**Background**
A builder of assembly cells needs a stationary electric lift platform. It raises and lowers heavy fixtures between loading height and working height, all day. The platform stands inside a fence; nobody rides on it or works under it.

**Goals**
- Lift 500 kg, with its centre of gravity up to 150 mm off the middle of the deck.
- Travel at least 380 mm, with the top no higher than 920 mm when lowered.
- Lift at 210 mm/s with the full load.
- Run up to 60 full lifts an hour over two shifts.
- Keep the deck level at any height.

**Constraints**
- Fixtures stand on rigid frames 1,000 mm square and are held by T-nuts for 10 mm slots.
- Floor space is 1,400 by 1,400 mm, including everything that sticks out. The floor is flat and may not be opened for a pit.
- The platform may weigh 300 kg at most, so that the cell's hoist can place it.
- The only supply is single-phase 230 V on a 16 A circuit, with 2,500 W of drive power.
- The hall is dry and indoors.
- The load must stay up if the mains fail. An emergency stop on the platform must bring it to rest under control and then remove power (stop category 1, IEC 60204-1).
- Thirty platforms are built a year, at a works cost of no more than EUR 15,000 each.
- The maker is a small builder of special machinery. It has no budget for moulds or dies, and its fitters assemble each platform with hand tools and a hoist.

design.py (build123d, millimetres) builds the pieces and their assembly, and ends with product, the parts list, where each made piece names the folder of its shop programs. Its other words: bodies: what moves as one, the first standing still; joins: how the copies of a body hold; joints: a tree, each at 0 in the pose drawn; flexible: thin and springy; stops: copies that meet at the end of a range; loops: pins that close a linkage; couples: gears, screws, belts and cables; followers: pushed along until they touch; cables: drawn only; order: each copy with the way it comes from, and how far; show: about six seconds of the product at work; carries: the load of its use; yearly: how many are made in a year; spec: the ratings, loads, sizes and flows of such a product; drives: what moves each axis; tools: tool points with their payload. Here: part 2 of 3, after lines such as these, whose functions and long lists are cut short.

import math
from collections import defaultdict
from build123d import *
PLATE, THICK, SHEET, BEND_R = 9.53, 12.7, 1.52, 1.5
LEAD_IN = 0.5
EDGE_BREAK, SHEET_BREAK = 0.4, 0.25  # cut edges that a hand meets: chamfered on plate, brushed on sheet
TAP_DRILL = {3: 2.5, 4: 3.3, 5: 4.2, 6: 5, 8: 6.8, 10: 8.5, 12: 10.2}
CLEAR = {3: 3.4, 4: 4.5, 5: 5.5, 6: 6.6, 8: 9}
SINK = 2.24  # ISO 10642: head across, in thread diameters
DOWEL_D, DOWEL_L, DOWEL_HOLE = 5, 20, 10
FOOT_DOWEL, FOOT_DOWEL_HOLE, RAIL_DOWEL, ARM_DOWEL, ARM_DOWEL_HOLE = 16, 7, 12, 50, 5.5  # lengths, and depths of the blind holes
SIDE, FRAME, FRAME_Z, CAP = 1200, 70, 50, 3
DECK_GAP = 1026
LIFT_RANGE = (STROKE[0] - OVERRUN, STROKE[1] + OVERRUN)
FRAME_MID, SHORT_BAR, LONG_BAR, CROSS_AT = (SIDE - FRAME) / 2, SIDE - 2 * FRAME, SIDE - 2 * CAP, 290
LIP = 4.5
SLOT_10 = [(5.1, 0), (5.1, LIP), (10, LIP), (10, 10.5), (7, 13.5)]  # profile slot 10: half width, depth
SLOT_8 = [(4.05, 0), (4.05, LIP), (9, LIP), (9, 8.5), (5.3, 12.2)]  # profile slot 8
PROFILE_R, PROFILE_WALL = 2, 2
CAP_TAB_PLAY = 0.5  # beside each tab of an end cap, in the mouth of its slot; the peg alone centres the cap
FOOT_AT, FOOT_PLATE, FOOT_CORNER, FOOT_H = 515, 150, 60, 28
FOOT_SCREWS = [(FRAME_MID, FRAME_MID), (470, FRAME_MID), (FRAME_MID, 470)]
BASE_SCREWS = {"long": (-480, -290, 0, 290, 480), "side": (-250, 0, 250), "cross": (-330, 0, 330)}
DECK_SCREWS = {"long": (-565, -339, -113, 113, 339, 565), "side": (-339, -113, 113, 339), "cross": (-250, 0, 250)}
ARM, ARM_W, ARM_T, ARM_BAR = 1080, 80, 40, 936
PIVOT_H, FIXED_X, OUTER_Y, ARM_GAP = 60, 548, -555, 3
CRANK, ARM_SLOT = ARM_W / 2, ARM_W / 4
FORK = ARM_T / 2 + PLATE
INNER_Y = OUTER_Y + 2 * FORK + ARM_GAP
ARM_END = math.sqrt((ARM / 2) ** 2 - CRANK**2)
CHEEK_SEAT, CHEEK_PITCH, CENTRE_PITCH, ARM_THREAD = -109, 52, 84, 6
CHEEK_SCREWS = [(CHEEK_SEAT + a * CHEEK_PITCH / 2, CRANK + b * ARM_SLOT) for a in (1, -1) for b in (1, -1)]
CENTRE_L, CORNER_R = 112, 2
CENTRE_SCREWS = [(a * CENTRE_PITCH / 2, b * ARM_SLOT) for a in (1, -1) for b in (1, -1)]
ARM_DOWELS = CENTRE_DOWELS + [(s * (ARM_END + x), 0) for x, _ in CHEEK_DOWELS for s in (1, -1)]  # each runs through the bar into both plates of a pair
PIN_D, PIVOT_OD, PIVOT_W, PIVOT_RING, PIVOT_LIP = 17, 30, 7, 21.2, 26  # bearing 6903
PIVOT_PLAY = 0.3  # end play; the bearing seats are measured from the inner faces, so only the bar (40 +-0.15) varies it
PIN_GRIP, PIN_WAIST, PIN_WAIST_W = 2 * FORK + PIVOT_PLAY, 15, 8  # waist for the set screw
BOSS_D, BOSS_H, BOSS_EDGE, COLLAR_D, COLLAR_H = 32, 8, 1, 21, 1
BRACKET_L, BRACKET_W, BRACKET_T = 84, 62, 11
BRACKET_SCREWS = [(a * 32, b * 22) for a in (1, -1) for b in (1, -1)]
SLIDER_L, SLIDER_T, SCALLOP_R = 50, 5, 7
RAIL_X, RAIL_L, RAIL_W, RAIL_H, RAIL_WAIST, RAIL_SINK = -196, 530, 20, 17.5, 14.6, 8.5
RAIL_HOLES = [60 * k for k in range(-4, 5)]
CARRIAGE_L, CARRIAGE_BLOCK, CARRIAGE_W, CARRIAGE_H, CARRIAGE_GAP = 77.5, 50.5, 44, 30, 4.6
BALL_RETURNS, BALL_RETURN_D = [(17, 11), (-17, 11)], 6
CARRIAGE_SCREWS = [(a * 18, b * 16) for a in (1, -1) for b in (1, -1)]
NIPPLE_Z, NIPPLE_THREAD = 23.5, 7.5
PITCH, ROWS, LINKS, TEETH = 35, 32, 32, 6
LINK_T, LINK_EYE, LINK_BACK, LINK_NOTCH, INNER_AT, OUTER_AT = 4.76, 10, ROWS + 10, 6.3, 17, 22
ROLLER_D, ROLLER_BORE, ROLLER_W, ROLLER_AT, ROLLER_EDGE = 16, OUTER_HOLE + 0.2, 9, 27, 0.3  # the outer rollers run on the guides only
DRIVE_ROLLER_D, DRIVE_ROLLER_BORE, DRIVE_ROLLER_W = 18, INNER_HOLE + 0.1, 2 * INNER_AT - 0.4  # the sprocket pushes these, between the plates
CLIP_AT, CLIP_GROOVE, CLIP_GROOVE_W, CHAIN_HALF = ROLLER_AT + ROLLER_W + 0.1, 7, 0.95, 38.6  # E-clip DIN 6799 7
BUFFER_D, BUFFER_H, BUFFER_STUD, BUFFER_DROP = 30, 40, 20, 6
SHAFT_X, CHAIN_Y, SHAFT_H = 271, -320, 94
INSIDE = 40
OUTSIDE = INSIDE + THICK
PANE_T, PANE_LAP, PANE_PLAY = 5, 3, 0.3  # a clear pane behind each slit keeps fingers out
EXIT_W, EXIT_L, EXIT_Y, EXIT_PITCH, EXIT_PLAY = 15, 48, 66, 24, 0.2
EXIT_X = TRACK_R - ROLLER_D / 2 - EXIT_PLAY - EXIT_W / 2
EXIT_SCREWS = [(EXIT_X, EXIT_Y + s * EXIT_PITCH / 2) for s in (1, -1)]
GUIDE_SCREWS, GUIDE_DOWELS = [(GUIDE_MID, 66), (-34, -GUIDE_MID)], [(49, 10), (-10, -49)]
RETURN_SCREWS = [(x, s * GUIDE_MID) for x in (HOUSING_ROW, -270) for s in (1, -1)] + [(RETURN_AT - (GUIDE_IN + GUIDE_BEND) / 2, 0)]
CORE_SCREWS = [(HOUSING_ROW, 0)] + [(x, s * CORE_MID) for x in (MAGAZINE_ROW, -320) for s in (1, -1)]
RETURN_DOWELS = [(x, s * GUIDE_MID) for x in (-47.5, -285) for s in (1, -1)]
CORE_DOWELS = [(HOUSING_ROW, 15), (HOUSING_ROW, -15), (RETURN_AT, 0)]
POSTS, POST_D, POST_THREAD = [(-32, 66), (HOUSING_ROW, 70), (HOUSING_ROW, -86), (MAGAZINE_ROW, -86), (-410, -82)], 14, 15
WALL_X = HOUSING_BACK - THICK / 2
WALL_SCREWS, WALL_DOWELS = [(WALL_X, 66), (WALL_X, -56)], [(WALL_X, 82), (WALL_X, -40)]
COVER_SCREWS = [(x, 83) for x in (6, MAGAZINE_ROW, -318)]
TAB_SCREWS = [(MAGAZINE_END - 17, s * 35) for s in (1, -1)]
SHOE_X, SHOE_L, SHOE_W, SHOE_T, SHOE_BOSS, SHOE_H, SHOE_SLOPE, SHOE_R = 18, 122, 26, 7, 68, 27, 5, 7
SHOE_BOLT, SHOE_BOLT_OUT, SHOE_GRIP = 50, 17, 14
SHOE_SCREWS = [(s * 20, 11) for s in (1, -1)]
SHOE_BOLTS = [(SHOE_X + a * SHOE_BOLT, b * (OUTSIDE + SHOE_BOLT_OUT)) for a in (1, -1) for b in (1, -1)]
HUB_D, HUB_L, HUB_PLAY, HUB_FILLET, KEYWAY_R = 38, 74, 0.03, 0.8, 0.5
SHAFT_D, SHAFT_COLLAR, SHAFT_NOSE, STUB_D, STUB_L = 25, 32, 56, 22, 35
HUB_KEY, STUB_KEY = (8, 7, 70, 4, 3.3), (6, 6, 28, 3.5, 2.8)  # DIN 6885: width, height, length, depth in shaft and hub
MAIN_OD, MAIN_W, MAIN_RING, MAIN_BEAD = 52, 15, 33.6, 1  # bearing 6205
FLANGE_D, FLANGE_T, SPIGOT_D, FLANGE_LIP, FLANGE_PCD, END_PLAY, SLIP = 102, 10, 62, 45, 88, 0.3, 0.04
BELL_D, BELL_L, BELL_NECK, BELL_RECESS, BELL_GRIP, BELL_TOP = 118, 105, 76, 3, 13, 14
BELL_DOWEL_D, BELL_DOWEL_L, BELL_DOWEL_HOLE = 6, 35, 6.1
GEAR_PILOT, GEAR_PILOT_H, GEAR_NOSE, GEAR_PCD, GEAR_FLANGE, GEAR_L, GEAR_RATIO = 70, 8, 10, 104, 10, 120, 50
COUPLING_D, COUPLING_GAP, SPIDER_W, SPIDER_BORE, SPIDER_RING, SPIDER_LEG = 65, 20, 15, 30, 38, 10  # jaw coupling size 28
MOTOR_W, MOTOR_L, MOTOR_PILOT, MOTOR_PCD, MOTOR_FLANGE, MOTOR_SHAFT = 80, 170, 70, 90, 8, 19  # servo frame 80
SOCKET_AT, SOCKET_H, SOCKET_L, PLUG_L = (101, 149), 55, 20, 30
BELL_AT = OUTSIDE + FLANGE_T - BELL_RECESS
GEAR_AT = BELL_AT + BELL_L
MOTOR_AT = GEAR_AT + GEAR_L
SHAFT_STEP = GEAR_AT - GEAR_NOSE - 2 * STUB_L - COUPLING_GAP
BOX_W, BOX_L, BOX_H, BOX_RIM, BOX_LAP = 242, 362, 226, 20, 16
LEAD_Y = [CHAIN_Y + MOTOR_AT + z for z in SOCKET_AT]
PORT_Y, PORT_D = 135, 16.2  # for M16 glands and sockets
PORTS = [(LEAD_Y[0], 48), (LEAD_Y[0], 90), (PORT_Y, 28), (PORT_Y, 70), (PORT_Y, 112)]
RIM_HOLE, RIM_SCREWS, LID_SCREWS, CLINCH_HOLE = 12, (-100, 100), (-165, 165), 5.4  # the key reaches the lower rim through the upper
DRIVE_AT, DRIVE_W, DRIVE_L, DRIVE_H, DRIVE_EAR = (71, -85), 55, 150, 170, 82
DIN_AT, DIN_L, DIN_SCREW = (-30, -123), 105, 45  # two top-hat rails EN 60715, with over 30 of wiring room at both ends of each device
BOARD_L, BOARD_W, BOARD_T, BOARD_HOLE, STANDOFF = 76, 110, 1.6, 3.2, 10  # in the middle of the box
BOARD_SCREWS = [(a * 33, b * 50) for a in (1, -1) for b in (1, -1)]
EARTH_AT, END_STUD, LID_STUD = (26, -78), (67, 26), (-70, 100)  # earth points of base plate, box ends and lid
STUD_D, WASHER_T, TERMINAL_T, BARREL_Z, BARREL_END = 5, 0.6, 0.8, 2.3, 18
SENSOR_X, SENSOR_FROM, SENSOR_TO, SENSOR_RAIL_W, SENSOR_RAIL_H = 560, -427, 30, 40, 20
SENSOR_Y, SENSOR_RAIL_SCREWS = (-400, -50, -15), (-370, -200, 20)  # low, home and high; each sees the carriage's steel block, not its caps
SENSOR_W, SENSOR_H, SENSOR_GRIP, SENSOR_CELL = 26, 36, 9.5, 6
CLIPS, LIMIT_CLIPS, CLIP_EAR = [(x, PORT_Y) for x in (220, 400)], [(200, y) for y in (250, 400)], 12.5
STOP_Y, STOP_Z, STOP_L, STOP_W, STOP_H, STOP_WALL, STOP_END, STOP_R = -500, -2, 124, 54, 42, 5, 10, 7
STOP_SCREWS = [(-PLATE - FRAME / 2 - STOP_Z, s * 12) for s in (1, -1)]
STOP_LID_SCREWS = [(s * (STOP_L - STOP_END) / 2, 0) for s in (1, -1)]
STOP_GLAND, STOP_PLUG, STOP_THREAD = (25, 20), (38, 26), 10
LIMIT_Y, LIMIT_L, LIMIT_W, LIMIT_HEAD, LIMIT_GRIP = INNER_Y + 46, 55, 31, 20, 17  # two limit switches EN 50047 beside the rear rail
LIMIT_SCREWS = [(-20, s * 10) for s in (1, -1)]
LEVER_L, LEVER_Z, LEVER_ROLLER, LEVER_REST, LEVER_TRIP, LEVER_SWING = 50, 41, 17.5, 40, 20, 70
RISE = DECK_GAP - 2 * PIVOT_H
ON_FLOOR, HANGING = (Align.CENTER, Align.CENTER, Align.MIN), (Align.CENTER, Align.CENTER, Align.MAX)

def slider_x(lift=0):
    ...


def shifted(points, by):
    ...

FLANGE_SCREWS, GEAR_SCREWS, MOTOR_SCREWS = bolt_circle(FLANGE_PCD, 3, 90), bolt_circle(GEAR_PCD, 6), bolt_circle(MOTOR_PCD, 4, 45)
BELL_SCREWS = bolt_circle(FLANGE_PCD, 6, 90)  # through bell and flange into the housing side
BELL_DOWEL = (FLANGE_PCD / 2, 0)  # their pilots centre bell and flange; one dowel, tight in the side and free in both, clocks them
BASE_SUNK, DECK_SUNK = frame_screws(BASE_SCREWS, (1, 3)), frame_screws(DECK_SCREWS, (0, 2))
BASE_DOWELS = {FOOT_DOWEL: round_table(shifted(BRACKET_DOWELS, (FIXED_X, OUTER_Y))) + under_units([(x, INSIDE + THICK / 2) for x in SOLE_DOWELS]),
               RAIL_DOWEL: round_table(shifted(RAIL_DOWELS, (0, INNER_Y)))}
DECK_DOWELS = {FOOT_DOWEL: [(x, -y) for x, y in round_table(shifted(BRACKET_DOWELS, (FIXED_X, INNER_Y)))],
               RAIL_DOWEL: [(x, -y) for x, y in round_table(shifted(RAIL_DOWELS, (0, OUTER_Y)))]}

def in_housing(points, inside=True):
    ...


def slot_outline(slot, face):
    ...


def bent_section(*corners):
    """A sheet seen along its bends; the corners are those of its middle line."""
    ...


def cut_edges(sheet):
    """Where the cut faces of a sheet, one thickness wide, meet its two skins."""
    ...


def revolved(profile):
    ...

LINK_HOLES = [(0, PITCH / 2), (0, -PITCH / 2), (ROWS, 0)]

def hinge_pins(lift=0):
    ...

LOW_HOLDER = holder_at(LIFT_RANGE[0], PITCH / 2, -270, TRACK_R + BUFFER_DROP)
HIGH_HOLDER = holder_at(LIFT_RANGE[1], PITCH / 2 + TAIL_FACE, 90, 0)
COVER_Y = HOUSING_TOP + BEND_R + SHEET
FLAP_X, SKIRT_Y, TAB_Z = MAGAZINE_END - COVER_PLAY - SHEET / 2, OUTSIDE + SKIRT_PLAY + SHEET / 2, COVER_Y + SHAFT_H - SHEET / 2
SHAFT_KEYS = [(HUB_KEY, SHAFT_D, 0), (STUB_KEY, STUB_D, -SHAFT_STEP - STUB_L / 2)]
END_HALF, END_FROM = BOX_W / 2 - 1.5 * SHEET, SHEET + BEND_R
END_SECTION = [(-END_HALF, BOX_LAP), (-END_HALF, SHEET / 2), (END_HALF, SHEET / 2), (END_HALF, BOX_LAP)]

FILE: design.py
def make_box_end():
    section = bent_section(*END_SECTION)
    with BuildPart() as end:
        extrude(Plane.YZ * section, amount=BOX_H / 2 - END_FROM, both=True)
        chamfer(cut_edges(end.part), SHEET_BREAK)
        with Locations(END_STUD):
            Hole(STUD_D / 2)
    return end.part


LID_HOLES = [(s * (BOX_W / 2 - RIM_HOLE), y) for s in (1, -1) for y in LID_SCREWS]


def make_box_lid():
    with BuildPart() as lid:
        with BuildSketch():
            RectangleRounded(BOX_W, BOX_L, CORNER_R)
        extrude(amount=SHEET)
        chamfer(cut_edges(lid.part), SHEET_BREAK)
        with Locations(*LID_HOLES):
            Hole(CLEAR[4] / 2)
        with Locations(LID_STUD):
            Hole(STUD_D / 2)
    return lid.part


def sensor_rail_section():
    with BuildSketch() as section:
        with Locations((0, SENSOR_RAIL_H / 2)):
            RectangleRounded(SENSOR_RAIL_W, SENSOR_RAIL_H, PROFILE_R)
            with GridLocations(SENSOR_RAIL_W - 2 * PROFILE_WALL - SENSOR_CELL, 0, 2, 1):
                RectangleRounded(SENSOR_CELL, SENSOR_RAIL_H - 2 * PROFILE_WALL, 1, mode=Mode.SUBTRACT)
        Polygon(*slot_outline(SLOT_8, SENSOR_RAIL_H), align=None, mode=Mode.SUBTRACT)
    return section.sketch


def make_sensor_rail():
    section = sensor_rail_section()
    with BuildPart() as rail:
        extrude(Plane.YZ.offset(SENSOR_FROM) * section, amount=SENSOR_TO - SENSOR_FROM, dir=(1, 0, 0))
        with Locations(*[(x, 0) for x in SENSOR_RAIL_SCREWS]):
            Hole(CLEAR[4] / 2)
    return rail.part


def make_stop_box():
    with BuildPart() as box:
        with BuildSketch():
            RectangleRounded(STOP_L, STOP_W, CORNER_R)
        extrude(amount=STOP_H)
        with BuildSketch(Plane.XY.offset(STOP_WALL)):
            RectangleRounded(STOP_L - 2 * STOP_END, STOP_W - 2 * STOP_WALL, STOP_R)
        extrude(amount=STOP_H, mode=Mode.SUBTRACT)
        with Locations(*STOP_SCREWS):
            Hole(CLEAR[8] / 2)
        with Locations((0, 0, STOP_H)), Locations(*STOP_LID_SCREWS):
            CounterBoreHole(TAP_DRILL[4] / 2, 4 / 2, STOP_THREAD, STOP_THREAD + 3)
        with Locations(Plane.XZ.offset(STOP_W / 2)), Locations(STOP_GLAND):
            Hole(12 / 2, STOP_WALL)  # M12 x 1.5 for the gland
        with Locations(Plane.XZ.offset(STOP_WALL - STOP_W / 2)), Locations(STOP_PLUG):
            Hole(12 / 2, STOP_WALL)  # the spare entry, plugged
    return box.part


def make_stop_lid():
    with BuildPart() as lid:
        with BuildSketch():
            RectangleRounded(STOP_L, STOP_W, CORNER_R)
        extrude(amount=SHEET)
        Hole(PORT_D / 2)
        with Locations(*STOP_LID_SCREWS):
            Hole(CLEAR[4] / 2)
    return lid.part


def make_interface_board():
    with BuildPart() as board:
        Box(BOARD_L, BOARD_W, BOARD_T, align=ON_FLOOR)
        with Locations(*BOARD_SCREWS):
            Hole(BOARD_HOLE / 2)
    return board.part


# ---------------------------------------------------------------- bought parts
SOCKET_HEAD = {3: (5.5, 2.5), 4: (7, 3), 5: (8.5, 4), 6: (10, 5), 8: (13, 6)}  # ISO 4762: head, key
BUTTON_HEAD = {4: (7.6, 2.2), 10: (17.5, 5.5)}  # ISO 7380: head, height
SMALL_KEY = {4: 2.5, 5: 3, 6: 4, 8: 5, 10: 6}


def screw(d, length, head, key, socket):
    tip, top = min(0.12 * d, 0.6), head[-1][1]
    with BuildPart() as part:
        with BuildSketch(Plane.XZ):
            Polygon((0, -length), (d / 2 - tip, -length), (d / 2, tip - length), *head, (0, top), align=None)
        revolve(axis=Axis.Z)
        with BuildSketch(Plane.XY.offset(top)):
            RegularPolygon(key / 2, 6, major_radius=False)
        extrude(amount=-socket, mode=Mode.SUBTRACT)
    return part.part


def make_socket_screw(d, length):
    across, key = SOCKET_HEAD[d]
    return screw(d, length, [(d / 2, 0), (across / 2, 0), (across / 2, 0.9 * d), (across / 2 - 0.1 * d, d)], key, 0.55 * d)


def make_sunk_screw(d, length):
    return screw(d, length, [(d / 2, (1 - SINK) * d / 2), (SINK * d / 2, 0)], SMALL_KEY[d], 0.44 * d)


def make_button_screw(d, length):
    across, high = BUTTON_HEAD[d]
    dome = [(across * r, high * z) for r, z in ((0.5, 0), (0.5, 0.15), (0.45, 0.4), (0.35, 0.75), (0.21, 1))]
    return screw(d, length, [(d / 2, 0), *dome], SMALL_KEY[d], 0.6 * high)


def make_set_screw():
    return screw(6, 12, [(3, 0)], 3, 4.5)


def make_nut(d, flats, high):
    with BuildPart() as nut:
        with BuildSketch():
            RegularPolygon(flats / 2, 6, major_radius=False)
        extrude(amount=high)
        Hole(d / 2)
    return nut.part


def make_slot_nut(thread, slot):
    wide, thick, edge, neck, rib, ball, out = {8: (13.5, 6.4, 4, 7.8, 1.2, 3.5, 1.3), 10: (15, 7.5, 5, 9.7, 1.8, 4, 1.5)}[slot]
    half = [(wide / 2 - thick + edge, -thick), (wide / 2, -edge), (wide / 2, 0), (neck / 2, 0), (neck / 2, rib)]
    with BuildPart() as nut:
        with BuildSketch(Plane.YZ.offset(-8)):
            Polygon(*half, *[(-x, y) for x, y in half[::-1]], align=None)
        extrude(amount=22)
        with Locations((11.5, 0, -thick)):
            Cone(ball / 6, ball / 2, out, align=HANGING)  # the sprung ball
        Hole(thread / 2)
    return nut.part


def make_circlip(groove, thick, back, lug, gap):
    with BuildPart() as clip:
        with BuildSketch():
            with Locations((0, 0.2 * back)):
                Circle(groove / 2 + 0.8 * back)
            Rectangle(gap + 1.6 * lug, groove / 2 + 0.8 * lug, align=(Align.CENTER, Align.MAX))
            Circle(groove / 2, mode=Mode.SUBTRACT)
            Rectangle(gap, groove, align=(Align.CENTER, Align.MAX), mode=Mode.SUBTRACT)
        extrude(amount=thick)
    return clip.part


def make_ring(bore, across, width):
    with BuildPart() as ring:
        Cylinder(across / 2, width, align=ON_FLOOR)
        Hole(bore / 2)
    return ring.part


def make_shaft_bearing_inner_ring():
    with BuildPart() as ring:
        Cylinder(MAIN_RING / 2, MAIN_W, align=ON_FLOOR)
        Hole(SHAFT_D / 2)
        with Locations((0, 0, MAIN_W / 2)):
            Torus(MAIN_RING / 2 + 0.1, MAIN_BEAD + 0.05, mode=Mode.SUBTRACT)
    return ring.part


def make_shaft_bearing_outer_ring():
    with BuildPart() as ring:
        Cylinder(MAIN_OD / 2, MAIN_W, align=ON_FLOOR)
        Hole(MAIN_RING / 2 + 0.05)
        with Locations((0, 0, MAIN_W / 2)):
            Torus(MAIN_RING / 2 + 0.1, MAIN_BEAD)
    return ring.part


def make_dowel(d, length):
    with BuildPart() as dowel:
        Cylinder(d / 2, length, align=ON_FLOOR)
        chamfer(dowel.edges().filter_by(GeomType.CIRCLE), d / 10)
    return dowel.part


def make_roller_clip():
    with BuildPart() as clip:
        with BuildSketch():
            Circle(14 / 2)
            Circle(CLIP_GROOVE / 2, mode=Mode.SUBTRACT)
            Rectangle(14, 5.84, align=(Align.MAX, Align.CENTER), mode=Mode.SUBTRACT)
        extrude(amount=0.9)
    return clip.part


def make_key(size):
    with BuildPart() as key:
        with BuildSketch():
            SlotOverall(size[2], size[0])
        extrude(amount=size[1])
        chamfer(key.edges().group_by(Axis.Z)[-1], 0.3)
    return key.part


def ribbed_peg(hole):
    """Its six ribs are crushed a tenth as it is knocked into the core."""
    with BuildSketch() as peg:
        Circle(hole / 2 + 0.1)
        with PolarLocations(hole / 2, 6):
            Circle(hole / 6, mode=Mode.SUBTRACT)
    return peg.sketch


def make_frame_cap():
    peg = ribbed_peg(TAP_DRILL[10])
    with BuildPart() as cap:
        with BuildSketch():
            RectangleRounded(FRAME, FRAME, PROFILE_R)
        extrude(amount=CAP)
        with BuildSketch():
            add(peg)
            with PolarLocations(FRAME / 2 - LIP / 2, 4):
                Rectangle(LIP - 1, 2 * (SLOT_10[0][0] - CAP_TAB_PLAY))
        extrude(amount=-10)
    return cap.part


def make_arm_cap():
    peg = ribbed_peg(TAP_DRILL[8])
    with BuildPart() as cap:
        with BuildSketch():
            RectangleRounded(ARM_T - 0.4, ARM_W - 0.4, PROFILE_R)
        extrude(amount=CAP)
        with BuildSketch():
            with GridLocations(0, 2 * ARM_SLOT, 1, 2):
                add(peg)
        extrude(amount=-10)
    return cap.part


def make_foot_stud():
    with BuildPart() as stud:
        Cylinder(12 / 2, 50, align=ON_FLOOR)
        with BuildSketch():
            RegularPolygon(17 / 2, 6, major_radius=False)
        extrude(amount=-7)
        Cylinder(4.6, 17, align=HANGING)
        with Locations((0, 0, -17)):
            Sphere(8)
    return stud.part


def make_foot_base():
    with BuildPart() as base:
        with BuildSketch(Plane.XZ):
            Polygon((0, -FOOT_H), (25, -FOOT_H), (25, 4 - FOOT_H), (13.6, -16.4), (11.5, -13.2), (0, -13.2), align=None)
        revolve(axis=Axis.Z)
        with Locations((0, 0, -17)):
            Sphere(8.05, mode=Mode.SUBTRACT)
    return base.part


def rail_outline(play):
    w, n, h = RAIL_W / 2 + play, RAIL_WAIST / 2 + play, RAIL_H
    half = [(w, -play), (w, h * 0.45), (n, h * 0.58), (n, h * 0.68), (w, h * 0.8), (w, h * 0.95 + play), (w - h * 0.05, h + play)]
    return half + [(-x, y) for x, y in half[::-1]]


def make_profile_rail():
    with BuildPart() as rail:
        with BuildSketch(Plane.YZ):
            Polygon(*rail_outline(0), align=None)
        extrude(amount=RAIL_L / 2, both=True)
        with Locations(*[(x, 0, RAIL_H) for x in RAIL_HOLES]):
            CounterBoreHole(6 / 2, 9.5 / 2, RAIL_SINK)
    return rail.part


def make_carriage():
    with BuildPart() as carriage:
        with BuildSketch(Plane.YZ):
            with Locations((0, CARRIAGE_GAP)):
                Rectangle(CARRIAGE_W, CARRIAGE_H - CARRIAGE_GAP, align=(Align.CENTER, Align.MIN))
            Polygon(*rail_outline(0.05), align=None, mode=Mode.SUBTRACT)
        extrude(amount=CARRIAGE_BLOCK / 2, both=True)
        with Locations((0, 0, CARRIAGE_H)), Locations(*CARRIAGE_SCREWS):
            Hole(5 / 2, 6)
        with Locations(Plane.YZ), Locations(*BALL_RETURNS):
            Hole(BALL_RETURN_D / 2)
    return carriage.part


def make_carriage_caps():
    with BuildPart() as caps:
        with BuildSketch(Plane.YZ.offset(CARRIAGE_BLOCK / 2)):
            with Locations((0, CARRIAGE_GAP)):
                RectangleRounded(CARRIAGE_W - 1.4, CARRIAGE_H - CARRIAGE_GAP - 1.2, 2, align=(Align.CENTER, Align.MIN))
            Polygon(*rail_outline(0.15), align=None, mode=Mode.SUBTRACT)
        extrude(amount=(CARRIAGE_L - CARRIAGE_BLOCK) / 2)
        mirror(about=Plane.YZ)
        with Locations(Plane.YZ), Locations(*BALL_RETURNS):
            Cylinder(BALL_RETURN_D / 2, CARRIAGE_BLOCK)
        with Locations(Plane.YZ.offset(CARRIAGE_L / 2)), Locations((0, NIPPLE_Z)):
            Hole(6 / 2, NIPPLE_THREAD)
    return caps.part


def make_grease_nipple():  # DIN 71412 A, M6
    with BuildPart() as nipple:
        with BuildSketch():
            RegularPolygon(7 / 2, 6, major_radius=False, rotation=30)
        extrude(amount=3)
        with BuildSketch(Plane.XZ):
            Polygon((0, -5.5), (2.4, -5.5), (3, -4.9), (3, 3), (2.45, 4.4), (2.45, 5.8), (3.25, 6.8), (3.25, 7.9), (1.6, 10.5), (0, 10.5), align=None)
        revolve(axis=Axis.Z)
    return nipple.part


def make_buffer_stud():
    rim = BUFFER_D / 2 - 1
    return revolved([(0, -2), (rim, -2), (rim, 0), (4, 0), (4, BUFFER_STUD - 0.6), (3.4, BUFFER_STUD), (0, BUFFER_STUD)])


def make_buffer():
    r = BUFFER_D / 2
    return revolved([(0, -BUFFER_H), (r - 1, -BUFFER_H), (r, 1 - BUFFER_H), (r, 0), (r - 1, 0), (r - 1, -2), (0, -2)])


def spider_outline():
    with BuildSketch() as outline:
        Circle(SPIDER_RING / 2)
        with PolarLocations(0, 4, 22.5, 180):
            Rectangle(COUPLING_D, SPIDER_LEG)
    return outline.sketch


def make_coupling():
    """One hub, its jaws up. Screws between the jaws draw a taper ring over it, which presses it all round onto the shaft; all are drawn in one"""
    spider = spider_outline()
    with BuildSketch() as gaps:
        Circle(COUPLING_D / 2 - 0.5)
        add(spider, mode=Mode.SUBTRACT)
    with BuildPart() as hub:
        Cylinder(COUPLING_D / 2, STUB_L, align=ON_FLOOR)
        Hole(STUB_D / 2)
        Box(STUB_D / 2 + STUB_KEY[4], STUB_KEY[0], STUB_L, align=(Align.MIN, Align.CENTER, Align.MIN), mode=Mode.SUBTRACT)
        with BuildSketch(Plane.XY.offset(STUB_L)), PolarLocations(0, 4):
            add(gaps.faces().sort_by(Axis.X)[-1])
        extrude(amount=(COUPLING_GAP + SPIDER_W) / 2)
    return hub.part


def make_coupling_spider():
    outline = spider_outline()
    with BuildPart() as spider:
        extrude(outline, amount=SPIDER_W / 2, both=True)
        Cylinder(SPIDER_RING / 2 - 1, COUPLING_GAP)
        Hole(SPIDER_BORE / 2)
    return spider.part


GEAR_KEY_AT = -GEAR_NOSE - STUB_L / 2


def make_gear_case():
    with BuildPart() as case:
        with BuildSketch(Plane.XY.offset(GEAR_L)):
            RectangleRounded(MOTOR_W, MOTOR_W, 6)
        extrude(amount=-30)
        Cylinder(BELL_D / 2, GEAR_FLANGE, align=ON_FLOOR)
        Cylinder(GEAR_PILOT / 2 - SLIP / 2, GEAR_PILOT_H, align=HANGING)
        Cylinder(88 / 2, 55, align=ON_FLOOR)
        Cylinder(78 / 2, GEAR_L, align=ON_FLOOR)
        with BuildSketch(Plane.XZ):
            Polygon((0, -GEAR_PILOT_H), (15.05, -GEAR_PILOT_H), (15.05, 19.9), (31, 19.9), (31, 50.1), (7, 50.1), (7, 74.9), (20.05, 74.9), (20.05, 85.1),
                    (18, 85.1), (18, GEAR_L - 4), (MOTOR_PILOT / 2, GEAR_L - 4), (MOTOR_PILOT / 2, GEAR_L), (0, GEAR_L), align=None)
        revolve(axis=Axis.Z, mode=Mode.SUBTRACT)
        with Locations(*GEAR_SCREWS):
            Hole(CLEAR[6] / 2)
        with Locations((0, 0, GEAR_L)), Locations(*MOTOR_SCREWS):
            Hole(5 / 2, 14)
    return case.part


def make_gear_output():
    with BuildPart() as output:
        with BuildSketch(Plane.XZ):
            Polygon((0, -GEAR_NOSE - STUB_L), (STUB_D / 2 - LEAD_IN, -GEAR_NOSE - STUB_L), (STUB_D / 2, LEAD_IN - GEAR_NOSE - STUB_L), (STUB_D / 2, -GEAR_NOSE),
                    (15, -GEAR_NOSE), (15, 20), (30, 20), (30, 50), (0, 50), align=None)
        revolve(axis=Axis.Z)
        with BuildSketch(Plane.YZ.offset(STUB_D / 2)):
            with Locations((0, GEAR_KEY_AT)):
                SlotOverall(STUB_KEY[2], STUB_KEY[0], rotation=90)
        extrude(amount=-STUB_KEY[3], mode=Mode.SUBTRACT)
    return output.part


def make_gear_input():
    with BuildPart() as hub:
        with BuildSketch(Plane.XZ):
            Polygon((0, 50.5), (6, 50.5), (6, 75), (20, 75), (20, 85), (17, 85), (17, GEAR_L - 5), (MOTOR_SHAFT / 2, GEAR_L - 5), (MOTOR_SHAFT / 2, 84), (0, 84), align=None)
        revolve(axis=Axis.Z)
        with Locations((MOTOR_SHAFT / 2, 0, GEAR_L)):
            Box(2 * STUB_KEY[4], STUB_KEY[0], 34, align=HANGING, mode=Mode.SUBTRACT)
    return hub.part


def make_motor_case():
    with BuildPart() as case:
        for start, end, width in ((MOTOR_FLANGE, 86, MOTOR_W), (86, 87, MOTOR_W - 2), (87, 132, MOTOR_W), (132, MOTOR_L, MOTOR_W - 6)):  # stator, seam, brake, encoder
            with BuildSketch(Plane.XY.offset(start)):
                Rectangle(width, width)
                with GridLocations(MOTOR_W, MOTOR_W, 2, 2):
                    RectangleRounded(27, 27, 5, mode=Mode.SUBTRACT)
            extrude(amount=end - start)
        chamfer(case.faces().sort_by(Axis.Z)[-1].edges(), 2)
        with BuildSketch():
            RectangleRounded(MOTOR_W, MOTOR_W, 6)
        extrude(amount=MOTOR_FLANGE)
        Cylinder(MOTOR_PILOT / 2 - SLIP / 2, 3, align=HANGING)
        with Locations(*MOTOR_SCREWS):
            Hole(CLEAR[5] / 2)
        with Locations(*[(0, SOCKET_H, z) for z in SOCKET_AT]):  # angled M17 sockets for power with brake, and for the encoder
            with Locations((0, -5)):
                Box(22, 32, 22)
            with Locations(Rot(0, 90, 0)):
                Cylinder(17 / 2, SOCKET_L, align=ON_FLOOR)
        with BuildSketch(Plane.XZ):
            Polygon((0, -3), (MOTOR_SHAFT / 2 + 0.05, -3), (MOTOR_SHAFT / 2 + 0.05, 17.9), (21, 17.9), (21, 80.1), (7.55, 80.1), (7.55, 151), (0, 151), align=None)
        revolve(axis=Axis.Z, mode=Mode.SUBTRACT)
    return case.part


def make_motor_rotor():
    with BuildPart() as rotor:
        with BuildSketch(Plane.XZ):
            Polygon((0, -35), (MOTOR_SHAFT / 2, -35), (MOTOR_SHAFT / 2, 18), (20, 18), (20, 80), (7.5, 80), (7.5, 150), (0, 150), align=None)
        revolve(axis=Axis.Z)
        with Locations((MOTOR_SHAFT / 2, 0, -20)):
            Box(5, STUB_KEY[0], 25)
    return rotor.part


def make_motor_plug():
    return revolved([(8.5, 0), (10.5, 0), (10.5, 12), (9, 13), (9, 24), (6, PLUG_L), (0, PLUG_L), (0, 8), (8.5, 8)])


DRIVE_SOCKETS = {"motor": (17, 48), "mains": (17, 130), "signals": (-17, 55), "encoder": (-17, 90), "safety": (-17, 145)}


def make_servo_drive():
    with BuildPart() as drive:
        Box(DRIVE_W, DRIVE_L, DRIVE_H, align=ON_FLOOR)
        with Locations((0, -DRIVE_L / 2, DRIVE_H)), GridLocations(8, 0, 6, 1):  # heat sink
            Box(4, 80, DRIVE_H - 10, align=HANGING, mode=Mode.SUBTRACT)
        Box(DRIVE_W, 2 * DRIVE_EAR + 14, 4, align=ON_FLOOR)
        with GridLocations(0, 2 * DRIVE_EAR, 1, 2):
            Hole(CLEAR[5] / 2)
        with Locations(*[(x, DRIVE_L / 2 + 5, z) for x, z in DRIVE_SOCKETS.values()]):
            Box(14, 10, 30)
    return drive.part


def make_din_rail():
    half = [(13.5, 0), (13.5, 6.5), (17.5, 6.5), (17.5, 7.5), (12.5, 7.5), (12.5, 1)]
    with BuildPart() as rail:
        with BuildSketch(Plane.XZ):
            Polygon(*half, *[(-x, y) for x, y in half[::-1]], align=None)
        extrude(amount=DIN_L / 2, both=True)
        with GridLocations(0, 2 * DIN_SCREW, 1, 2):
            Hole(CLEAR[5] / 2)
    return rail.part


def make_din_device(width, shoulder, high):
    with BuildPart() as device:
        with BuildSketch(Plane.XZ):
            half = [(17.5, 7.5), (17.5, 6.5), (16.9, 6.5), (17.5, 3), (40, 3), (40, shoulder), (22, shoulder), (22, high)]
            Polygon(*half, *[(-x, y) for x, y in half[::-1]], align=None)
        extrude(amount=width / 2, both=True)
    return device.part


def make_gland(d, flats, high, bore):
    with BuildPart() as gland:
        with BuildSketch():
            RegularPolygon(flats / 2, 6, major_radius=False)
        extrude(amount=3.5)
        with BuildSketch(Plane.XZ):
            Polygon((0, -8), (d / 2, -8), (d / 2, 0), (0.4 * flats, 3.5), (0.4 * flats, 5.5), (0.56 * flats, 5.5), (0.56 * flats, high - 6), (0.4 * flats, high), (0, high), align=None)
        revolve(axis=Axis.Z)
        Hole(bore / 2)
    return gland.part


def make_panel_socket():
    return revolved([(0, -15), (8, -15), (8, 0), (10, 0), (10, 4), (6, 4), (6, -5), (4.2, -5), (4.2, 3), (0, 3)])


def make_blanking_plug(d, head, length):
    with BuildPart() as plug:
        Cylinder(d / 2, length, align=HANGING)
        Cylinder(head / 2, 3, align=ON_FLOOR)
        chamfer([plug.edges().sort_by(Axis.Z)[k] for k in (0, -1)], LEAD_IN)
        with Locations((0, 0, 3)):
            Box(head, 1.6, 1.5, align=HANGING, mode=Mode.SUBTRACT)
    return plug.part


def make_clinch_nut():
    return revolved([(2, -0.9), (CLINCH_HOLE / 2, -0.9), (CLINCH_HOLE / 2, 0), (3.95, 0), (3.95, 2), (2, 2)])


def make_earth_stud():
    return revolved([(0, 0), (STUD_D / 2, 0), (STUD_D / 2, 11.4), (1.9, 12), (0, 12)])


def make_standoff():
    with BuildPart() as standoff:
        with BuildSketch():
            RegularPolygon(5.5 / 2, 6, major_radius=False)
        extrude(amount=STANDOFF)
        Cylinder(3 / 2, 6, align=HANGING)
        with Locations((0, 0, STANDOFF)):
            Hole(3 / 2, 6)
    return standoff.part


def make_earth_terminal():
    with BuildPart() as terminal:
        with BuildSketch():
            Circle(4.75)
            Rectangle(4, 12, align=(Align.CENTER, Align.MAX))
        extrude(amount=TERMINAL_T)
        with Locations((0, 5 - BARREL_END, BARREL_Z)):
            Cylinder(2.2, 10, rotation=(90, 0, 0))
        Hole(5.3 / 2)
    return terminal.part


def make_cable_clip():
    with BuildPart() as clip:
        with BuildSketch(Plane.YZ):
            with Locations((3.5, 5.5)):
                SlotOverall(18, 11)
                SlotOverall(15, 8, mode=Mode.SUBTRACT)
            with Locations((-CLIP_EAR + 2, 1.5)):
                Rectangle(14, 3)
        extrude(amount=6, both=True)
        with Locations((0, -CLIP_EAR)):
            Hole(5.3 / 2)
    return clip.part


SENSOR_NOSE = SENSOR_X + INNER_Y - CARRIAGE_W / 2 - 2


def make_sensor():
    """Its face looks at the side of the right lower carriage, and passes under the cheek."""
    with BuildPart() as sensor:
        with Locations((-12, 0)):
            Box(42, SENSOR_W, SENSOR_H, align=ON_FLOOR)
        chamfer(sensor.edges().group_by(Axis.Z)[-1], 2)
        Box(7.8, SENSOR_W, 2, align=HANGING)
        with Locations(Pos(-SENSOR_NOSE, 0, 6.5) * Rot(0, 90, 0)):
            Cylinder(6, 12, align=ON_FLOOR)
        with Locations((-20, 0, SENSOR_H)):
            Cylinder(4, 5, align=ON_FLOOR)
        with Locations((0, 0, SENSOR_H)):
            CounterBoreHole(CLEAR[5] / 2, 5, SENSOR_H - SENSOR_GRIP)
    return sensor.part


def make_sensor_splitter():
    with BuildPart() as splitter:
        with BuildSketch():
            RectangleRounded(40, 44, 4)
        extrude(amount=18)
        with Locations((0, -10)), GridLocations(13, 0, 3, 1):
            Cylinder(5, 34, align=ON_FLOOR)  # M8 plugs
        with Locations((-13, 15), (13, 15)):
            Hole(CLEAR[4] / 2)
    return splitter.part


def make_limit_switch():
    """It lies on its back, the shaft of its head upright on the origin."""
    with BuildPart() as switch:
        Box(LIMIT_HEAD, LIMIT_HEAD, LIMIT_W, align=ON_FLOOR)
        with Locations((-LIMIT_HEAD / 2, 0)):
            Box(LIMIT_L, LIMIT_W, LIMIT_W, align=(Align.MAX, Align.CENTER, Align.MIN))
        Cylinder(7, LEVER_Z - 0.1, align=ON_FLOOR)
        with Locations((0, 0, LEVER_Z)):
            Hole(4.05, 20)
        with Locations((0, 0, LIMIT_W)), Locations(*LIMIT_SCREWS):
            CounterBoreHole(CLEAR[4] / 2, 4, LIMIT_W - LIMIT_GRIP)
    return switch.part


def make_limit_lever():
    with BuildPart() as lever:
        with BuildSketch():
            SlotCenterPoint((LEVER_L / 2, 0), (0, 0), 10)
        extrude(amount=3)
        Cylinder(4, 19.9, align=HANGING)
        with Locations((LEVER_L, 0, 3)):
            Cylinder(LEVER_ROLLER / 2, 7, align=ON_FLOOR)
    return lever.part


def make_stop_body():
    with BuildPart() as body:
        Cylinder(10, 5, align=ON_FLOOR)
        Cylinder(8, 12, align=HANGING)
        Box(11, 11, 28, align=HANGING)
        with BuildSketch(Plane.XZ):
            Polygon((0, -6), (6.05, -6), (6.05, 0), (5.05, 0), (5.05, 5), (0, 5), align=None)
        revolve(axis=Axis.Z, mode=Mode.SUBTRACT)
    return body.part


def make_stop_head():
    with BuildPart() as head:
        with BuildSketch(Plane.XZ):
            Polygon((0, -2), (6, -2), (6, 0), (5, 0), (5, 10), (15, 13), (15, 27), (0, 27), align=None)
        revolve(axis=Axis.Z)
        fillet(head.edges().sort_by(Axis.Z)[-1], 3)
    return head.part


# ---------------------------------------------------------------- where each copy sits, and how it gets there
X, Y, Z = (1, 0, 0), (0, 1, 0), (0, 0, 1)
UPRIGHT, OVER, ABOUT = Rot(90, 0, 0), Rot(180, 0, 0), Rot(0, 180, 0)
BASE_Z = FRAME_Z + FRAME + PLATE
BASE = Pos(0, 0, BASE_Z)
DECK = Pos(0, 0, BASE_Z + DECK_GAP) * OVER
PLACES, BODIES = defaultdict(list), defaultdict(list, base=[])
JOINS, JOINTS, LOOPS, STOPS, COUPLES, FOLLOWERS, CABLES, GROUPS = ([] for _ in range(8))


def spot(place, point=(0, 0, 0)):
    return [round(v, 4) for v in (place * Pos(*point)).position]


def way(place, direction=Z):
    return [round(v, 6) for v in (place * Pos(*direction)).position - place.position]


def copy(piece, body, place):
    PLACES[piece].append(place)
    BODIES[body].append(f"{piece}-{len(PLACES[piece])}")
    return BODIES[body][-1]


def at(place, points, z=0):
    return [place * Pos(x, y, z) for x, y in points]


def join(kind, copies, others):
    JOINS.extend([a, b, kind] for a in copies for b in others)


def joint(name, kind, on, moves, place, axis=Z, **more):
    JOINTS.append({"name": name, "type": kind, "on": on, "moves": moves, "at": spot(place), "axis": way(place, axis), **more})


class Bench:
    """The steps that build the product, or a group of it."""

    def __init__(self, name=None, body="base"):
        self.name, self.body, self.steps = name, body, []

    def step(self, copies, direction, travel, **more):
        self.steps.append({"put": copies, "from": direction, "travel": travel, **more})
        return copies

    def put(self, piece, *places, side=Z, travel=40, body=None, **more):
        return self.step([copy(piece, body or self.body, place) for place in places], way(places[0], side), travel, **more)

    def screws(self, piece, place, points, z, **more):
        return self.put(piece, *at(place, points, z), travel=int(piece.rpartition("x")[2]) + 2, **more)

    def dowels(self, length, places, seat, d=DOWEL_D):
        join("press", self.put(f"Dowel {d}x{length}", *places, travel=length + 2), seat)

    def bearing(self, name, place, seat, inner_body):
        rings = [copy(f"{name} outer ring", self.body, place), copy(f"{name} inner ring", inner_body, place)]
        join("press", rings[:1], seat)
        return self.step(rings, way(place), 20)

    def take(self, group, direction, travel):
        GROUPS.append({"group": group.name, "steps": group.steps})
        self.step([f"@{group.name}"], direction, travel)


def build_frame(name, place, rows, cross_sides):
    """Six bars with their slot nuts; the heads of the screws in the short bars slide into the slots of their neighbours."""
    frame, on_floor, open_ends = Bench(f"{name} frame", name), name == "base", []
    kinds = {"long": ((0, 2), FRAME_MID), "cross": (cross_sides, CROSS_AT), "side": ((1, 3), FRAME_MID)}
    for kind in ("long", "cross", "side") if on_floor else ("side", "cross", "long"):
        for side in kinds[kind][0]:
            axis = place * Rot(0, 0, 90 * side) * Pos(0, -kinds[kind][1], -PLATE - FRAME / 2)
            group, slot = Bench(f"{name} {kind} bar {side}", name), FRAME / 2 - LIP
            bar = group.put(f"{kind.title()} bar", axis)
            nuts = at(axis, [(x, 0) for x in rows[kind]], slot)
            if on_floor and kind != "cross":
                nuts += at(axis * OVER, [(s * x, 0) for x, _ in FOOT_SCREWS[kind == "side":2] for s in (1, -1)], slot)
            if on_floor and (kind, side) == ("side", 1):
                nuts += at(axis * UPRIGHT, [(STOP_Y + y, 0) for _, y in STOP_SCREWS], slot)
            group.put("Frame slot nut", *nuts, side=X, travel=SIDE)
            for end in (axis * Rot(0, 90, 0), axis * Rot(0, -90, 0)):
                if kind == "long":
                    open_ends.append((end * Pos(0, 0, LONG_BAR / 2), bar))
                else:
                    group.screws("Button screw M10x30", end, [(0, 0)], SHORT_BAR / 2 + LIP)
            frame.take(group, *((way(axis, X), SIDE) if kind == "long" else (way(axis, (0, -1, 0)), SIDE / 2 + FRAME - kinds[kind][1])))
    for end, bar in open_ends:
        join("press", frame.put("Frame cap", end), bar)
    return frame


def fit_plate(frame, piece, place, sunk, dowels):
    plate = frame.put(piece, place)
    frame.screws("Countersunk screw M8x20", place, sunk, 0)
    for length, points in dowels.items():
        frame.dowels(length, at(place, points, -PLATE), plate)
    return frame


def build_base():
    frame = build_frame("base", BASE, BASE_SCREWS, (1, 3))
    for corner in [Pos(0, 0, FRAME_Z) * OVER * Rot(0, 0, 90 * k) for k in range(4)]:
        frame.put("Foot plate", corner * Pos(FOOT_AT, FOOT_AT))
        frame.screws("Socket screw M8x20", corner, FOOT_SCREWS, PLATE)
        foot, stand = Bench(f"foot {len(PLACES['Foot plate'])}"), corner * Pos(FOOT_AT, FOOT_AT, FRAME_Z - FOOT_H) * OVER
        foot.step([copy("Foot stud", "base", stand), copy("Foot base", "base", stand)], Z, 40)
        foot.put("Foot nut", corner * Pos(FOOT_AT, FOOT_AT, PLATE), side=(0, 0, -1), travel=60)
        frame.take(foot, way(corner), 60)
    return fit_plate(frame, "Base plate", BASE, BASE_SUNK, BASE_DOWELS)

def build_deck():
    return fit_plate(build_frame("deck", DECK, DECK_SCREWS, (0, 2)), "Deck plate", DECK, DECK_SUNK, DECK_DOWELS)


SIDES = ("front", "right", "rear", "left")


def on_plate(level, side, x, y):
    """A place on the base plate or under the deck plate, z pointing away from it."""
    place = BASE * Rot(0, 0, 90 * side) * Pos(x, y)
    return place if level == "base" else place * Pos(0, 0, DECK_GAP) * ABOUT


def pivots(level, side):
    """The fixed and the sliding pivot of a scissor on that plate: place, body of the bracket, body of the arm."""
    arms = [(OUTER_Y, f"{SIDES[side]} outer arm"), (INNER_Y, f"{SIDES[side]} inner arm")][::1 if level == "base" else -1]
    return [(on_plate(level, side, x, y), body, arm) for x, body, (y, arm) in zip((FIXED_X, slider_x()), (level, f"{SIDES[side]} {level} slider"), arms)]


def outward(level, sliding):
    """Turns a bracket so that its set screw looks away from the arm."""
    return Rot(0, 0, 180 * (sliding != (level == "deck")))


def fit_guides(bench, side):
    level = bench.body
    (fixed, _, _), (sliding, slider, _) = pivots(level, side)
    along = way(Rot(0, 0, 90 * side), X)
    rail = on_plate(level, side, RAIL_X, INNER_Y if level == "base" else OUTER_Y) * outward(level, False)
    bench.put("Fixed bracket", fixed * outward(level, False))
    bench.screws("Socket screw M8x20", fixed, BRACKET_SCREWS, BRACKET_T)
    carriage = [copy("Carriage", slider, sliding), copy("Carriage caps", slider, sliding * outward(level, True))]
    bench.step([copy("Profile rail", level, rail)] + carriage, way(rail), 40)
    covered = [x for x in RAIL_HOLES if abs(RAIL_X + x - slider_x()) < CARRIAGE_L / 2 + 5]
    bench.screws("Socket screw M5x16", rail, [(x, 0) for x in RAIL_HOLES if x not in covered], RAIL_H - RAIL_SINK)
    bench.screws("Socket screw M5x16", rail, [(x, 0) for x in covered], RAIL_H - RAIL_SINK, aside={c: [-150 * v for v in along] for c in carriage})
    bench.put("Grease nipple", sliding * outward(level, True) * Pos(CARRIAGE_L / 2, 0, NIPPLE_Z) * Rot(0, 90, 0), travel=10, body=slider)
    bracket, = bench.put("Slider bracket", sliding * outward(level, True) * Pos(0, 0, CARRIAGE_H), body=slider)
    bench.screws("Socket screw M5x10", sliding, CARRIAGE_SCREWS, CARRIAGE_H + SLIDER_T, body=slider)
    joint(slider, "slide", level, slider, sliding * outward(level, False), X, range=[slider_x(lift) - slider_x() for lift in LIFT_RANGE])
    return bracket


def build_arm(name, place, centre_plate, ends, centre_body=None):
    """ends: the bodies that carry the pins of its upper and its lower end."""
    arm, faces = Bench(name, name), (Pos(), OVER)
    bar = arm.put("Arm bar", place)
    arm.dowels(ARM_DOWEL, at(place, ARM_DOWELS, -ARM_DOWEL / 2), bar)
    seats = [(centre_plate, place * face, CENTRE_SCREWS, centre_body) for face in faces]
    for turn, body in zip((0, 180), ends):
        eye = place * Rot(0, 0, turn) * Pos(ARM_END, -CRANK)
        seats += [("Left cheek", eye, CHEEK_SCREWS, body), ("Right cheek", eye * OVER, [(x, -y) for x, y in CHEEK_SCREWS], body)]
    for piece, x in (("Centre slot bar", 0), ("Cheek slot bar", ARM_END + CHEEK_SEAT), ("Cheek slot bar", -ARM_END - CHEEK_SEAT)):
        slots = [p for face in faces for p in at(place * face, [(x, ARM_SLOT), (x, -ARM_SLOT)], ARM_T / 2 - LIP)]
        arm.put(piece, *slots, side=(math.copysign(1, x), 0, 0), travel=round(ARM / 2 - abs(x)))
    for turn in (90, -90):
        join("press", arm.put("Arm cap", place * Rot(0, turn, 0) * Pos(0, 0, ARM_BAR / 2)), bar)
    plates = []
    for piece, seat, screws, body in seats:
        plates += arm.put(piece, seat * Pos(0, 0, ARM_T / 2))
        arm.screws("Countersunk screw M6x20", seat, screws, FORK)
        if body:
            arm.bearing("Pivot bearing", seat * Pos(0, 0, FORK - PIVOT_W), plates[-1:], body)
    return arm, plates[:2]


def build_scissor(side):
    name = SIDES[side]
    slope = math.degrees(math.asin(RISE / ARM) - math.asin(2 * CRANK / ARM))
    outer_at, inner_at = [on_plate("base", side, (FIXED_X + slider_x()) / 2, y) * Pos(0, 0, DECK_GAP / 2) * Rot(0, 0, turn) * UPRIGHT * Rot(0, 0, 180 - slope)
                          for y, turn in ((OUTER_Y, 0), (INNER_Y, 180))]
    inner, pin_plates = build_arm(f"{name} inner arm", inner_at, "Centre pin plate", ("deck", f"{name} base slider"))
    outer, _ = build_arm(f"{name} outer arm", outer_at, "Centre bearing plate", (f"{name} deck slider", "base"), inner.body)
    scissor = Bench(f"{name} scissor", inner.body)
    scissor.take(inner, Z, 40)
    join("press", scissor.put("Centre pin", outer_at * Pos(0, 0, -FORK), travel=70), pin_plates)
    scissor.take(outer, way(outer_at), 70)
    for cap in (inner_at * Pos(0, 0, FORK), outer_at * Pos(0, 0, FORK + PIVOT_PLAY)):
        scissor.put("Centre cap", cap)
        scissor.screws("Countersunk screw M6x20", cap, [(0, 0)], BOSS_H)
    swing = [math.degrees(math.asin((RISE + lift) / ARM) - math.asin(RISE / ARM)) for lift in LIFT_RANGE]
    (foot, _, _), *others = pivots("base", side) + pivots("deck", side)
    joint(f"{name} fixed pivot", "hinge", "base", outer.body, foot * Pos(0, 0, PIVOT_H), Y, range=swing)
    joint(f"{name} centre pivot", "hinge", outer.body, inner.body, outer_at, range=[2 * a for a in swing])
    LOOPS.extend({"between": [arm, body], "at": spot(place, (0, 0, PIVOT_H)), "axis": way(place, Y)} for place, body, arm in others)
    return scissor


def pin_scissor(bench, level, side):
    for sliding, (place, body, _) in enumerate(pivots(level, side)):
        pin = place * Pos(0, -FORK, PIVOT_H) * Rot(-90, 0, 0)
        bench.put("Pivot pin", pin, side=(0, 0, -1), travel=PIN_GRIP + 8, body=body)
        bench.put("Pivot circlip", pin * Pos(0, 0, PIN_GRIP), travel=10, body=body)
        bench.put("Set screw M6x12", place * outward(level, bool(sliding)) * Pos(PIN_WAIST / 2 + 12, 0, PIVOT_H) * Rot(0, 90, 0), travel=60, body=body)


HINGES = hinge_pins()
HEADINGS = [math.degrees(math.atan2(a[0] - b[0], a[1] - b[1])) for a, b in zip(HINGES, HINGES[1:])]
STRAIGHT_LINKS = int((HINGES[0][1] + LIFT_RANGE[0]) // PITCH)  # these never reach the sprocket
LAST_STRAIGHT_PIN = int(HINGES[0][1] // PITCH)
DEGREES_A_MM = 360 / TEETH / PITCH
SPROCKET_ANGLE = HINGES[LAST_STRAIGHT_PIN][1] * DEGREES_A_MM + 0.5


def build_chain(name, unit, guides, axle):
    """Stacked in a jig from one side to the other, each plate pressed up to a shoulder; then the outer rollers are greased and clipped on."""
    chain, up = Bench(f"{name} chain", "deck"), way(unit)
    links = [unit * Pos((a[0] + b[0]) / 2, (a[1] + b[1]) / 2) * Rot(0, 0, -h) for a, b, h in zip(HINGES, HINGES[1:], HEADINGS)]
    body = ["deck" if k < STRAIGHT_LINKS else f"{name} link {k}" for k in range(LINKS)]
    hinges = [(k - k % 2, LINK_HOLES[k % 2]) for k in range(LINKS)] + [(LINKS - 1, LINK_HOLES[1])]
    outer_pins = hinges[:-1] + [(k, LINK_HOLES[2]) for k in range(0, LINKS, 2)]
    inner_pins = hinges[-1:] + [(k, LINK_HOLES[2]) for k in range(1, LINKS, 2)]
    plates = defaultdict(list)

    def layer(piece, seats, turn=Pos(), side=Z, travel=70, steers=False):
        """A hinge's outer roller goes with the link that it steers."""
        return dict(zip(seats, chain.step([copy(piece, body[max(k - (steers and hole == LINK_HOLES[0]), 0)], links[k] * Pos(*hole) * Rot(0, 0, HEADINGS[k]) * turn)
                                           for k, hole in seats], way(unit * turn, side), travel)))

    def row(piece, first, turn):
        for numbers in (range(first, LINKS, 4), range(first + 2, LINKS, 4)):
            for k in numbers:
                plates[k].append(copy(piece, body[k], links[k] * turn))
            chain.step([plates[k][-1] for k in numbers], up, 70)

    row("Outer link", 0, OVER * Pos(0, 0, OUTER_AT))
    pins = layer("Chain pin", outer_pins)
    row("Inner link", 1, OVER * Pos(0, 0, INNER_AT))
    pins |= layer("Back pin", inner_pins)
    chain.put("Top fitting", links[0], travel=80)
    tail, = chain.put("Tail block", links[-1], travel=70, body=body[-1])
    driven = layer("Drive roller", hinges[1:-1], Pos(0, 0, -DRIVE_ROLLER_W / 2))
    chain.take(axle, up, 170)
    row("Inner link", 1, Pos(0, 0, INNER_AT))
    row("Outer link", 0, Pos(0, 0, OUTER_AT))
    for face in (OVER, Pos()):
        rollers = layer("Chain roller", list(pins), face * Pos(0, 0, ROLLER_AT), travel=15, steers=True)
        for seat, clip in layer("Roller clip", list(pins), face * Pos(0, 0, CLIP_AT), side=X, travel=12).items():
            join("snap", [clip], [pins[seat]])
    for (k, _), pin in pins.items():
        join("press", [pin], plates[k])
    for k in range(STRAIGHT_LINKS, LINKS):
        bent = HEADINGS[k] - HEADINGS[k - 1]
        joint(body[k], "hinge", body[k - 1], body[k], unit * Pos(*HINGES[k]) * OVER, range=[-bent, 360 / TEETH + 2 - bent])
        FOLLOWERS.append({"joint": body[k], "between": [rollers[hinges[k + 1]], *guides], "toward": -1})
    return chain, driven[hinges[LAST_STRAIGHT_PIN + 1]], tail


def facing(unit, hand, points, z):
    """Places on the front (1) or motor side (-1) of a chain unit, looking outward."""
    return [unit * Pos(x, y, hand * z) * (Pos() if hand > 0 else ABOUT) for x, y in points]


def build_half(name, unit, hand):
    half, inward = Bench(f"{name} half {hand}"), (0, 0, -hand)
    wall, lining = [unit * Pos(0, 0, hand * (INSIDE + s * THICK / 2) - THICK / 2) for s in (1, -1)]
    side = half.put("Housing side", wall)
    join("press", half.put("Dowel", *facing(unit, hand, GUIDE_DOWELS + WALL_DOWELS, OUTSIDE - DOWEL_L)), side)
    guides = half.put("Bend guide", lining, side=inward) + half.put("Return track", lining, side=inward)
    face = unit * (Pos() if hand > 0 else OVER) * Pos(0, 0, INSIDE)
    half.put("Inner track", face * Pos(0, 0, -THICK), side=(0, 0, -1))
    half.put("Magazine pane", face * Pos(0, 0, -PANE_T - PANE_PLAY))
    for seat, inside in ((side, True), (half.put("Magazine side", wall, side=(0, 0, hand)), False)):
        half.dowels(DOWEL_L, facing(unit, hand, in_housing(RETURN_DOWELS + CORE_DOWELS, inside), OUTSIDE - DOWEL_L), seat)
    half.put("Bright screw M6x20", *facing(unit, hand, GUIDE_SCREWS, OUTSIDE))
    half.put("Bright screw M5x20", *facing(unit, hand, RETURN_SCREWS + CORE_SCREWS, OUTSIDE))
    exit_at, = facing(unit, hand, [(EXIT_X, EXIT_Y)], INSIDE)
    half.put("Exit guide", exit_at * ABOUT)
    half.screws("Countersunk screw M5x20", exit_at * ABOUT, shifted(EXIT_SCREWS, (-EXIT_X, -EXIT_Y)), THICK)
    shoe, = facing(unit, hand, [(SHOE_X, -SHAFT_H)], OUTSIDE)
    half.put("Housing shoe", shoe)
    half.screws("Socket screw M6x25", shoe, SHOE_SCREWS, SHOE_GRIP)
    return half, guides, side


def lead(d, place, *corners, finish="black rubber"):
    """A cable along straight runs, with bends of a little over three diameters."""
    corners = [Vector(spot(place, c)) for c in corners]
    runs = [(b - a).normalized() for a, b in zip(corners, corners[1:])]
    through = [(corners[0], runs[0])]
    for corner, before, after in zip(corners[1:], runs, runs[1:]):
        back = 3.2 * d * math.tan(math.radians(before.get_angle(after)) / 2)
        through += [(corner - before * back, before), (corner + after * back, after)]
    through.append((corners[-1], runs[-1]))
    CABLES.append({"d": d, "finish": finish, "through": [["base", [round(v, 2) for v in p], [round(v, 3) for v in r]] for p, r in through]})


def fit_chain_unit(bench, side):
    name, table = SIDES[side], BASE * Rot(0, 0, 90 * side)
    unit = table * Pos(SHAFT_X, CHAIN_Y, SHAFT_H) * UPRIGHT
    shaft, rotor, turned = f"{name} sprocket", f"{name} rotor", unit * Rot(0, 0, SPROCKET_ANGLE)
    housing, toward_motor = Bench(f"{name} chain unit"), turned * OVER
    (front, guides, _), (back, _, back_side) = build_half(name, unit, 1), build_half(name, unit, -1)

    def key_at(place, size, d, z):
        return place * Pos(d / 2 - size[3], 0, z) * Rot(0, 90, 0)

    def close(hand):
        housing.put("Bright screw M6x25", *facing(unit, hand, POSTS[:-1] + WALL_SCREWS, OUTSIDE))
        housing.put("Socket screw M6x25", *facing(unit, hand, POSTS[-1:], OUTSIDE))
        flange, (face,) = Bench(f"{name} flange {hand}"), facing(unit, hand, [(0, 0)], OUTSIDE)
        seat = flange.put("Bearing flange" if hand > 0 else "Drive flange", face)
        rings = flange.bearing("Shaft bearing", face * Pos(0, 0, MAIN_W - THICK) * OVER, seat, shaft)
        join("press", rings[1:], spindle)
        housing.take(flange, way(face), 60)

    axle = Bench(f"{name} shaft", shaft)
    spindle = axle.put("Sprocket shaft", turned)
    axle.put("Sprocket key", key_at(turned, *SHAFT_KEYS[0]), travel=10)
    sprocket, = axle.put("Sprocket", toward_motor, travel=140)
    axle.put("Shaft spacer", toward_motor * Pos(0, 0, HUB_L / 2), travel=70)
    chain, driven_roller, tail = build_chain(name, unit, guides, axle)
    housing.take(back, Z, 40)
    housing.put("Housing wall", unit * Pos(WALL_X, 0))
    housing.put("Spacer post", *at(unit, POSTS))
    close(-1)
    for lift, place in zip(LIFT_RANGE, (LOW_HOLDER, HIGH_HOLDER)):
        stop, face = Bench(f"{name} stop at {lift}"), unit * Pos(*place) * Rot(0, 90, 0) * Pos(0, 0, -THICK / 2)
        stop.put("Buffer holder", face)
        buffer, _ = stop.step([copy(piece, "base", face * Pos(0, -BUFFER_DROP)) for piece in ("Buffer", "Buffer stud")], way(face, (0, 0, -1)), 25)
        housing.take(stop, way(unit), 90)
        STOPS.append({"joint": "lift", "at": lift, "between": [tail, buffer]})
    housing.take(chain, way(unit), 150)
    housing.take(front, way(unit), 60)
    close(1)
    housing.put("Magazine cover", unit * Pos(0, COVER_Y) * UPRIGHT, side=(0, 0, -1), travel=200)
    for hand in (1, -1):
        housing.put("Button screw M4x10", *facing(unit, hand, COVER_SCREWS, SKIRT_Y + SHEET / 2))
    bench.take(housing, Z, 300)
    sole = table * Pos(SHAFT_X, CHAIN_Y)
    bench.put("Socket screw M8x16", *at(sole, SHOE_BOLTS, SHOE_T), travel=200)
    bench.screws("Bright screw M6x20", unit, FLANGE_SCREWS, OUTSIDE + FLANGE_T)
    bench.screws("Socket screw M5x10", sole, TAB_SCREWS, SHEET)

    line = unit * ABOUT
    gear, motor, output = line * Pos(0, 0, GEAR_AT), line * Pos(0, 0, MOTOR_AT), toward_motor * Pos(0, 0, GEAR_AT) * Rot(0, 0, 45)
    bench.put("Coupling key", key_at(turned, *SHAFT_KEYS[1]), travel=10, body=shaft)
    join("press", bench.put("Coupling", toward_motor * Pos(0, 0, SHAFT_STEP), body=shaft), spindle)
    bench.put("Coupling spider", toward_motor * Pos(0, 0, SHAFT_STEP + STUB_L + COUPLING_GAP / 2), body=shaft)
    bench.dowels(BELL_DOWEL_L, at(line, [BELL_DOWEL], OUTSIDE + FLANGE_T + BELL_GRIP - BELL_DOWEL_L), back_side, BELL_DOWEL_D)
    bench.put("Gear bell", line * Pos(0, 0, BELL_AT), travel=BELL_L)
    bench.put("Socket screw M6x35", *at(line, BELL_SCREWS, OUTSIDE + FLANGE_T + BELL_GRIP), travel=130)
    head = Bench(f"{name} gear head", shaft)
    gears = head.step([copy("Gear head input", rotor, gear), copy("Gear head output", shaft, output), copy("Gear head case", "base", gear)], Z, 40)
    head.put("Coupling key", key_at(output, STUB_KEY, STUB_D, GEAR_KEY_AT), travel=10)
    join("press", head.put("Coupling", output * OVER * Pos(0, 0, GEAR_NOSE)), gears[1:2])
    bench.take(head, way(line), 80)
    bench.screws("Bright screw M6x20", gear, GEAR_SCREWS, GEAR_FLANGE)
    servo = bench.step([copy("Servo motor case", "base", motor), copy("Servo motor rotor", rotor, motor)], way(line), 40)
    bench.screws("Socket screw M5x20", motor, MOTOR_SCREWS, MOTOR_FLANGE)
    bench.put("Motor plug", *[motor * Pos(SOCKET_L - 8, SOCKET_H, z) * Rot(0, 90, 0) for z in SOCKET_AT], travel=15)
    joint(shaft, "hinge", "base", shaft, unit)
    joint(rotor, "hinge", "base", rotor, motor, (0, 0, -1))
    COUPLES.append({"follows": shaft, "drive": "lift", "ratio": DEGREES_A_MM, "between": [sprocket, driven_roller]})
    COUPLES.append({"follows": rotor, "drive": shaft, "ratio": GEAR_RATIO, "between": gears[:2], "unit": True})
    for d, start, (y, z), socket in zip((8, 6), LEAD_Y, PORTS, ("motor", "encoder")):
        plug, drop, x = SHAFT_X - SOCKET_L + 8 - PLUG_L, BOX_W / 2 + 10 * d - 10, DRIVE_AT[0] + DRIVE_SOCKETS[socket][0]
        lead(d, table, (plug, start, SHAFT_H + SOCKET_H), (drop, start, SHAFT_H + SOCKET_H), (drop, y, z), (x, y, z), (x, 0, z))
    return servo


def fit_earth(bench, face, sheet=None):
    """A ring terminal on a serrated washer, which bites through the coat; on a stud in sheet, else under a screw."""
    if sheet:
        join("press", bench.put("Earth stud", face * Pos(0, 0, -SHEET), side=(0, 0, -1), travel=15), sheet)
    bench.put("Serrated washer", face, travel=15)
    bench.put("Earth terminal", face * Pos(0, 0, WASHER_T), travel=15)
    bench.put("Earth nut" if sheet else "Bright screw M5x10", face * Pos(0, 0, WASHER_T + TERMINAL_T), travel=15)
    return spot(BASE.inverse() * face, (0, -BARREL_END, WASHER_T + BARREL_Z))
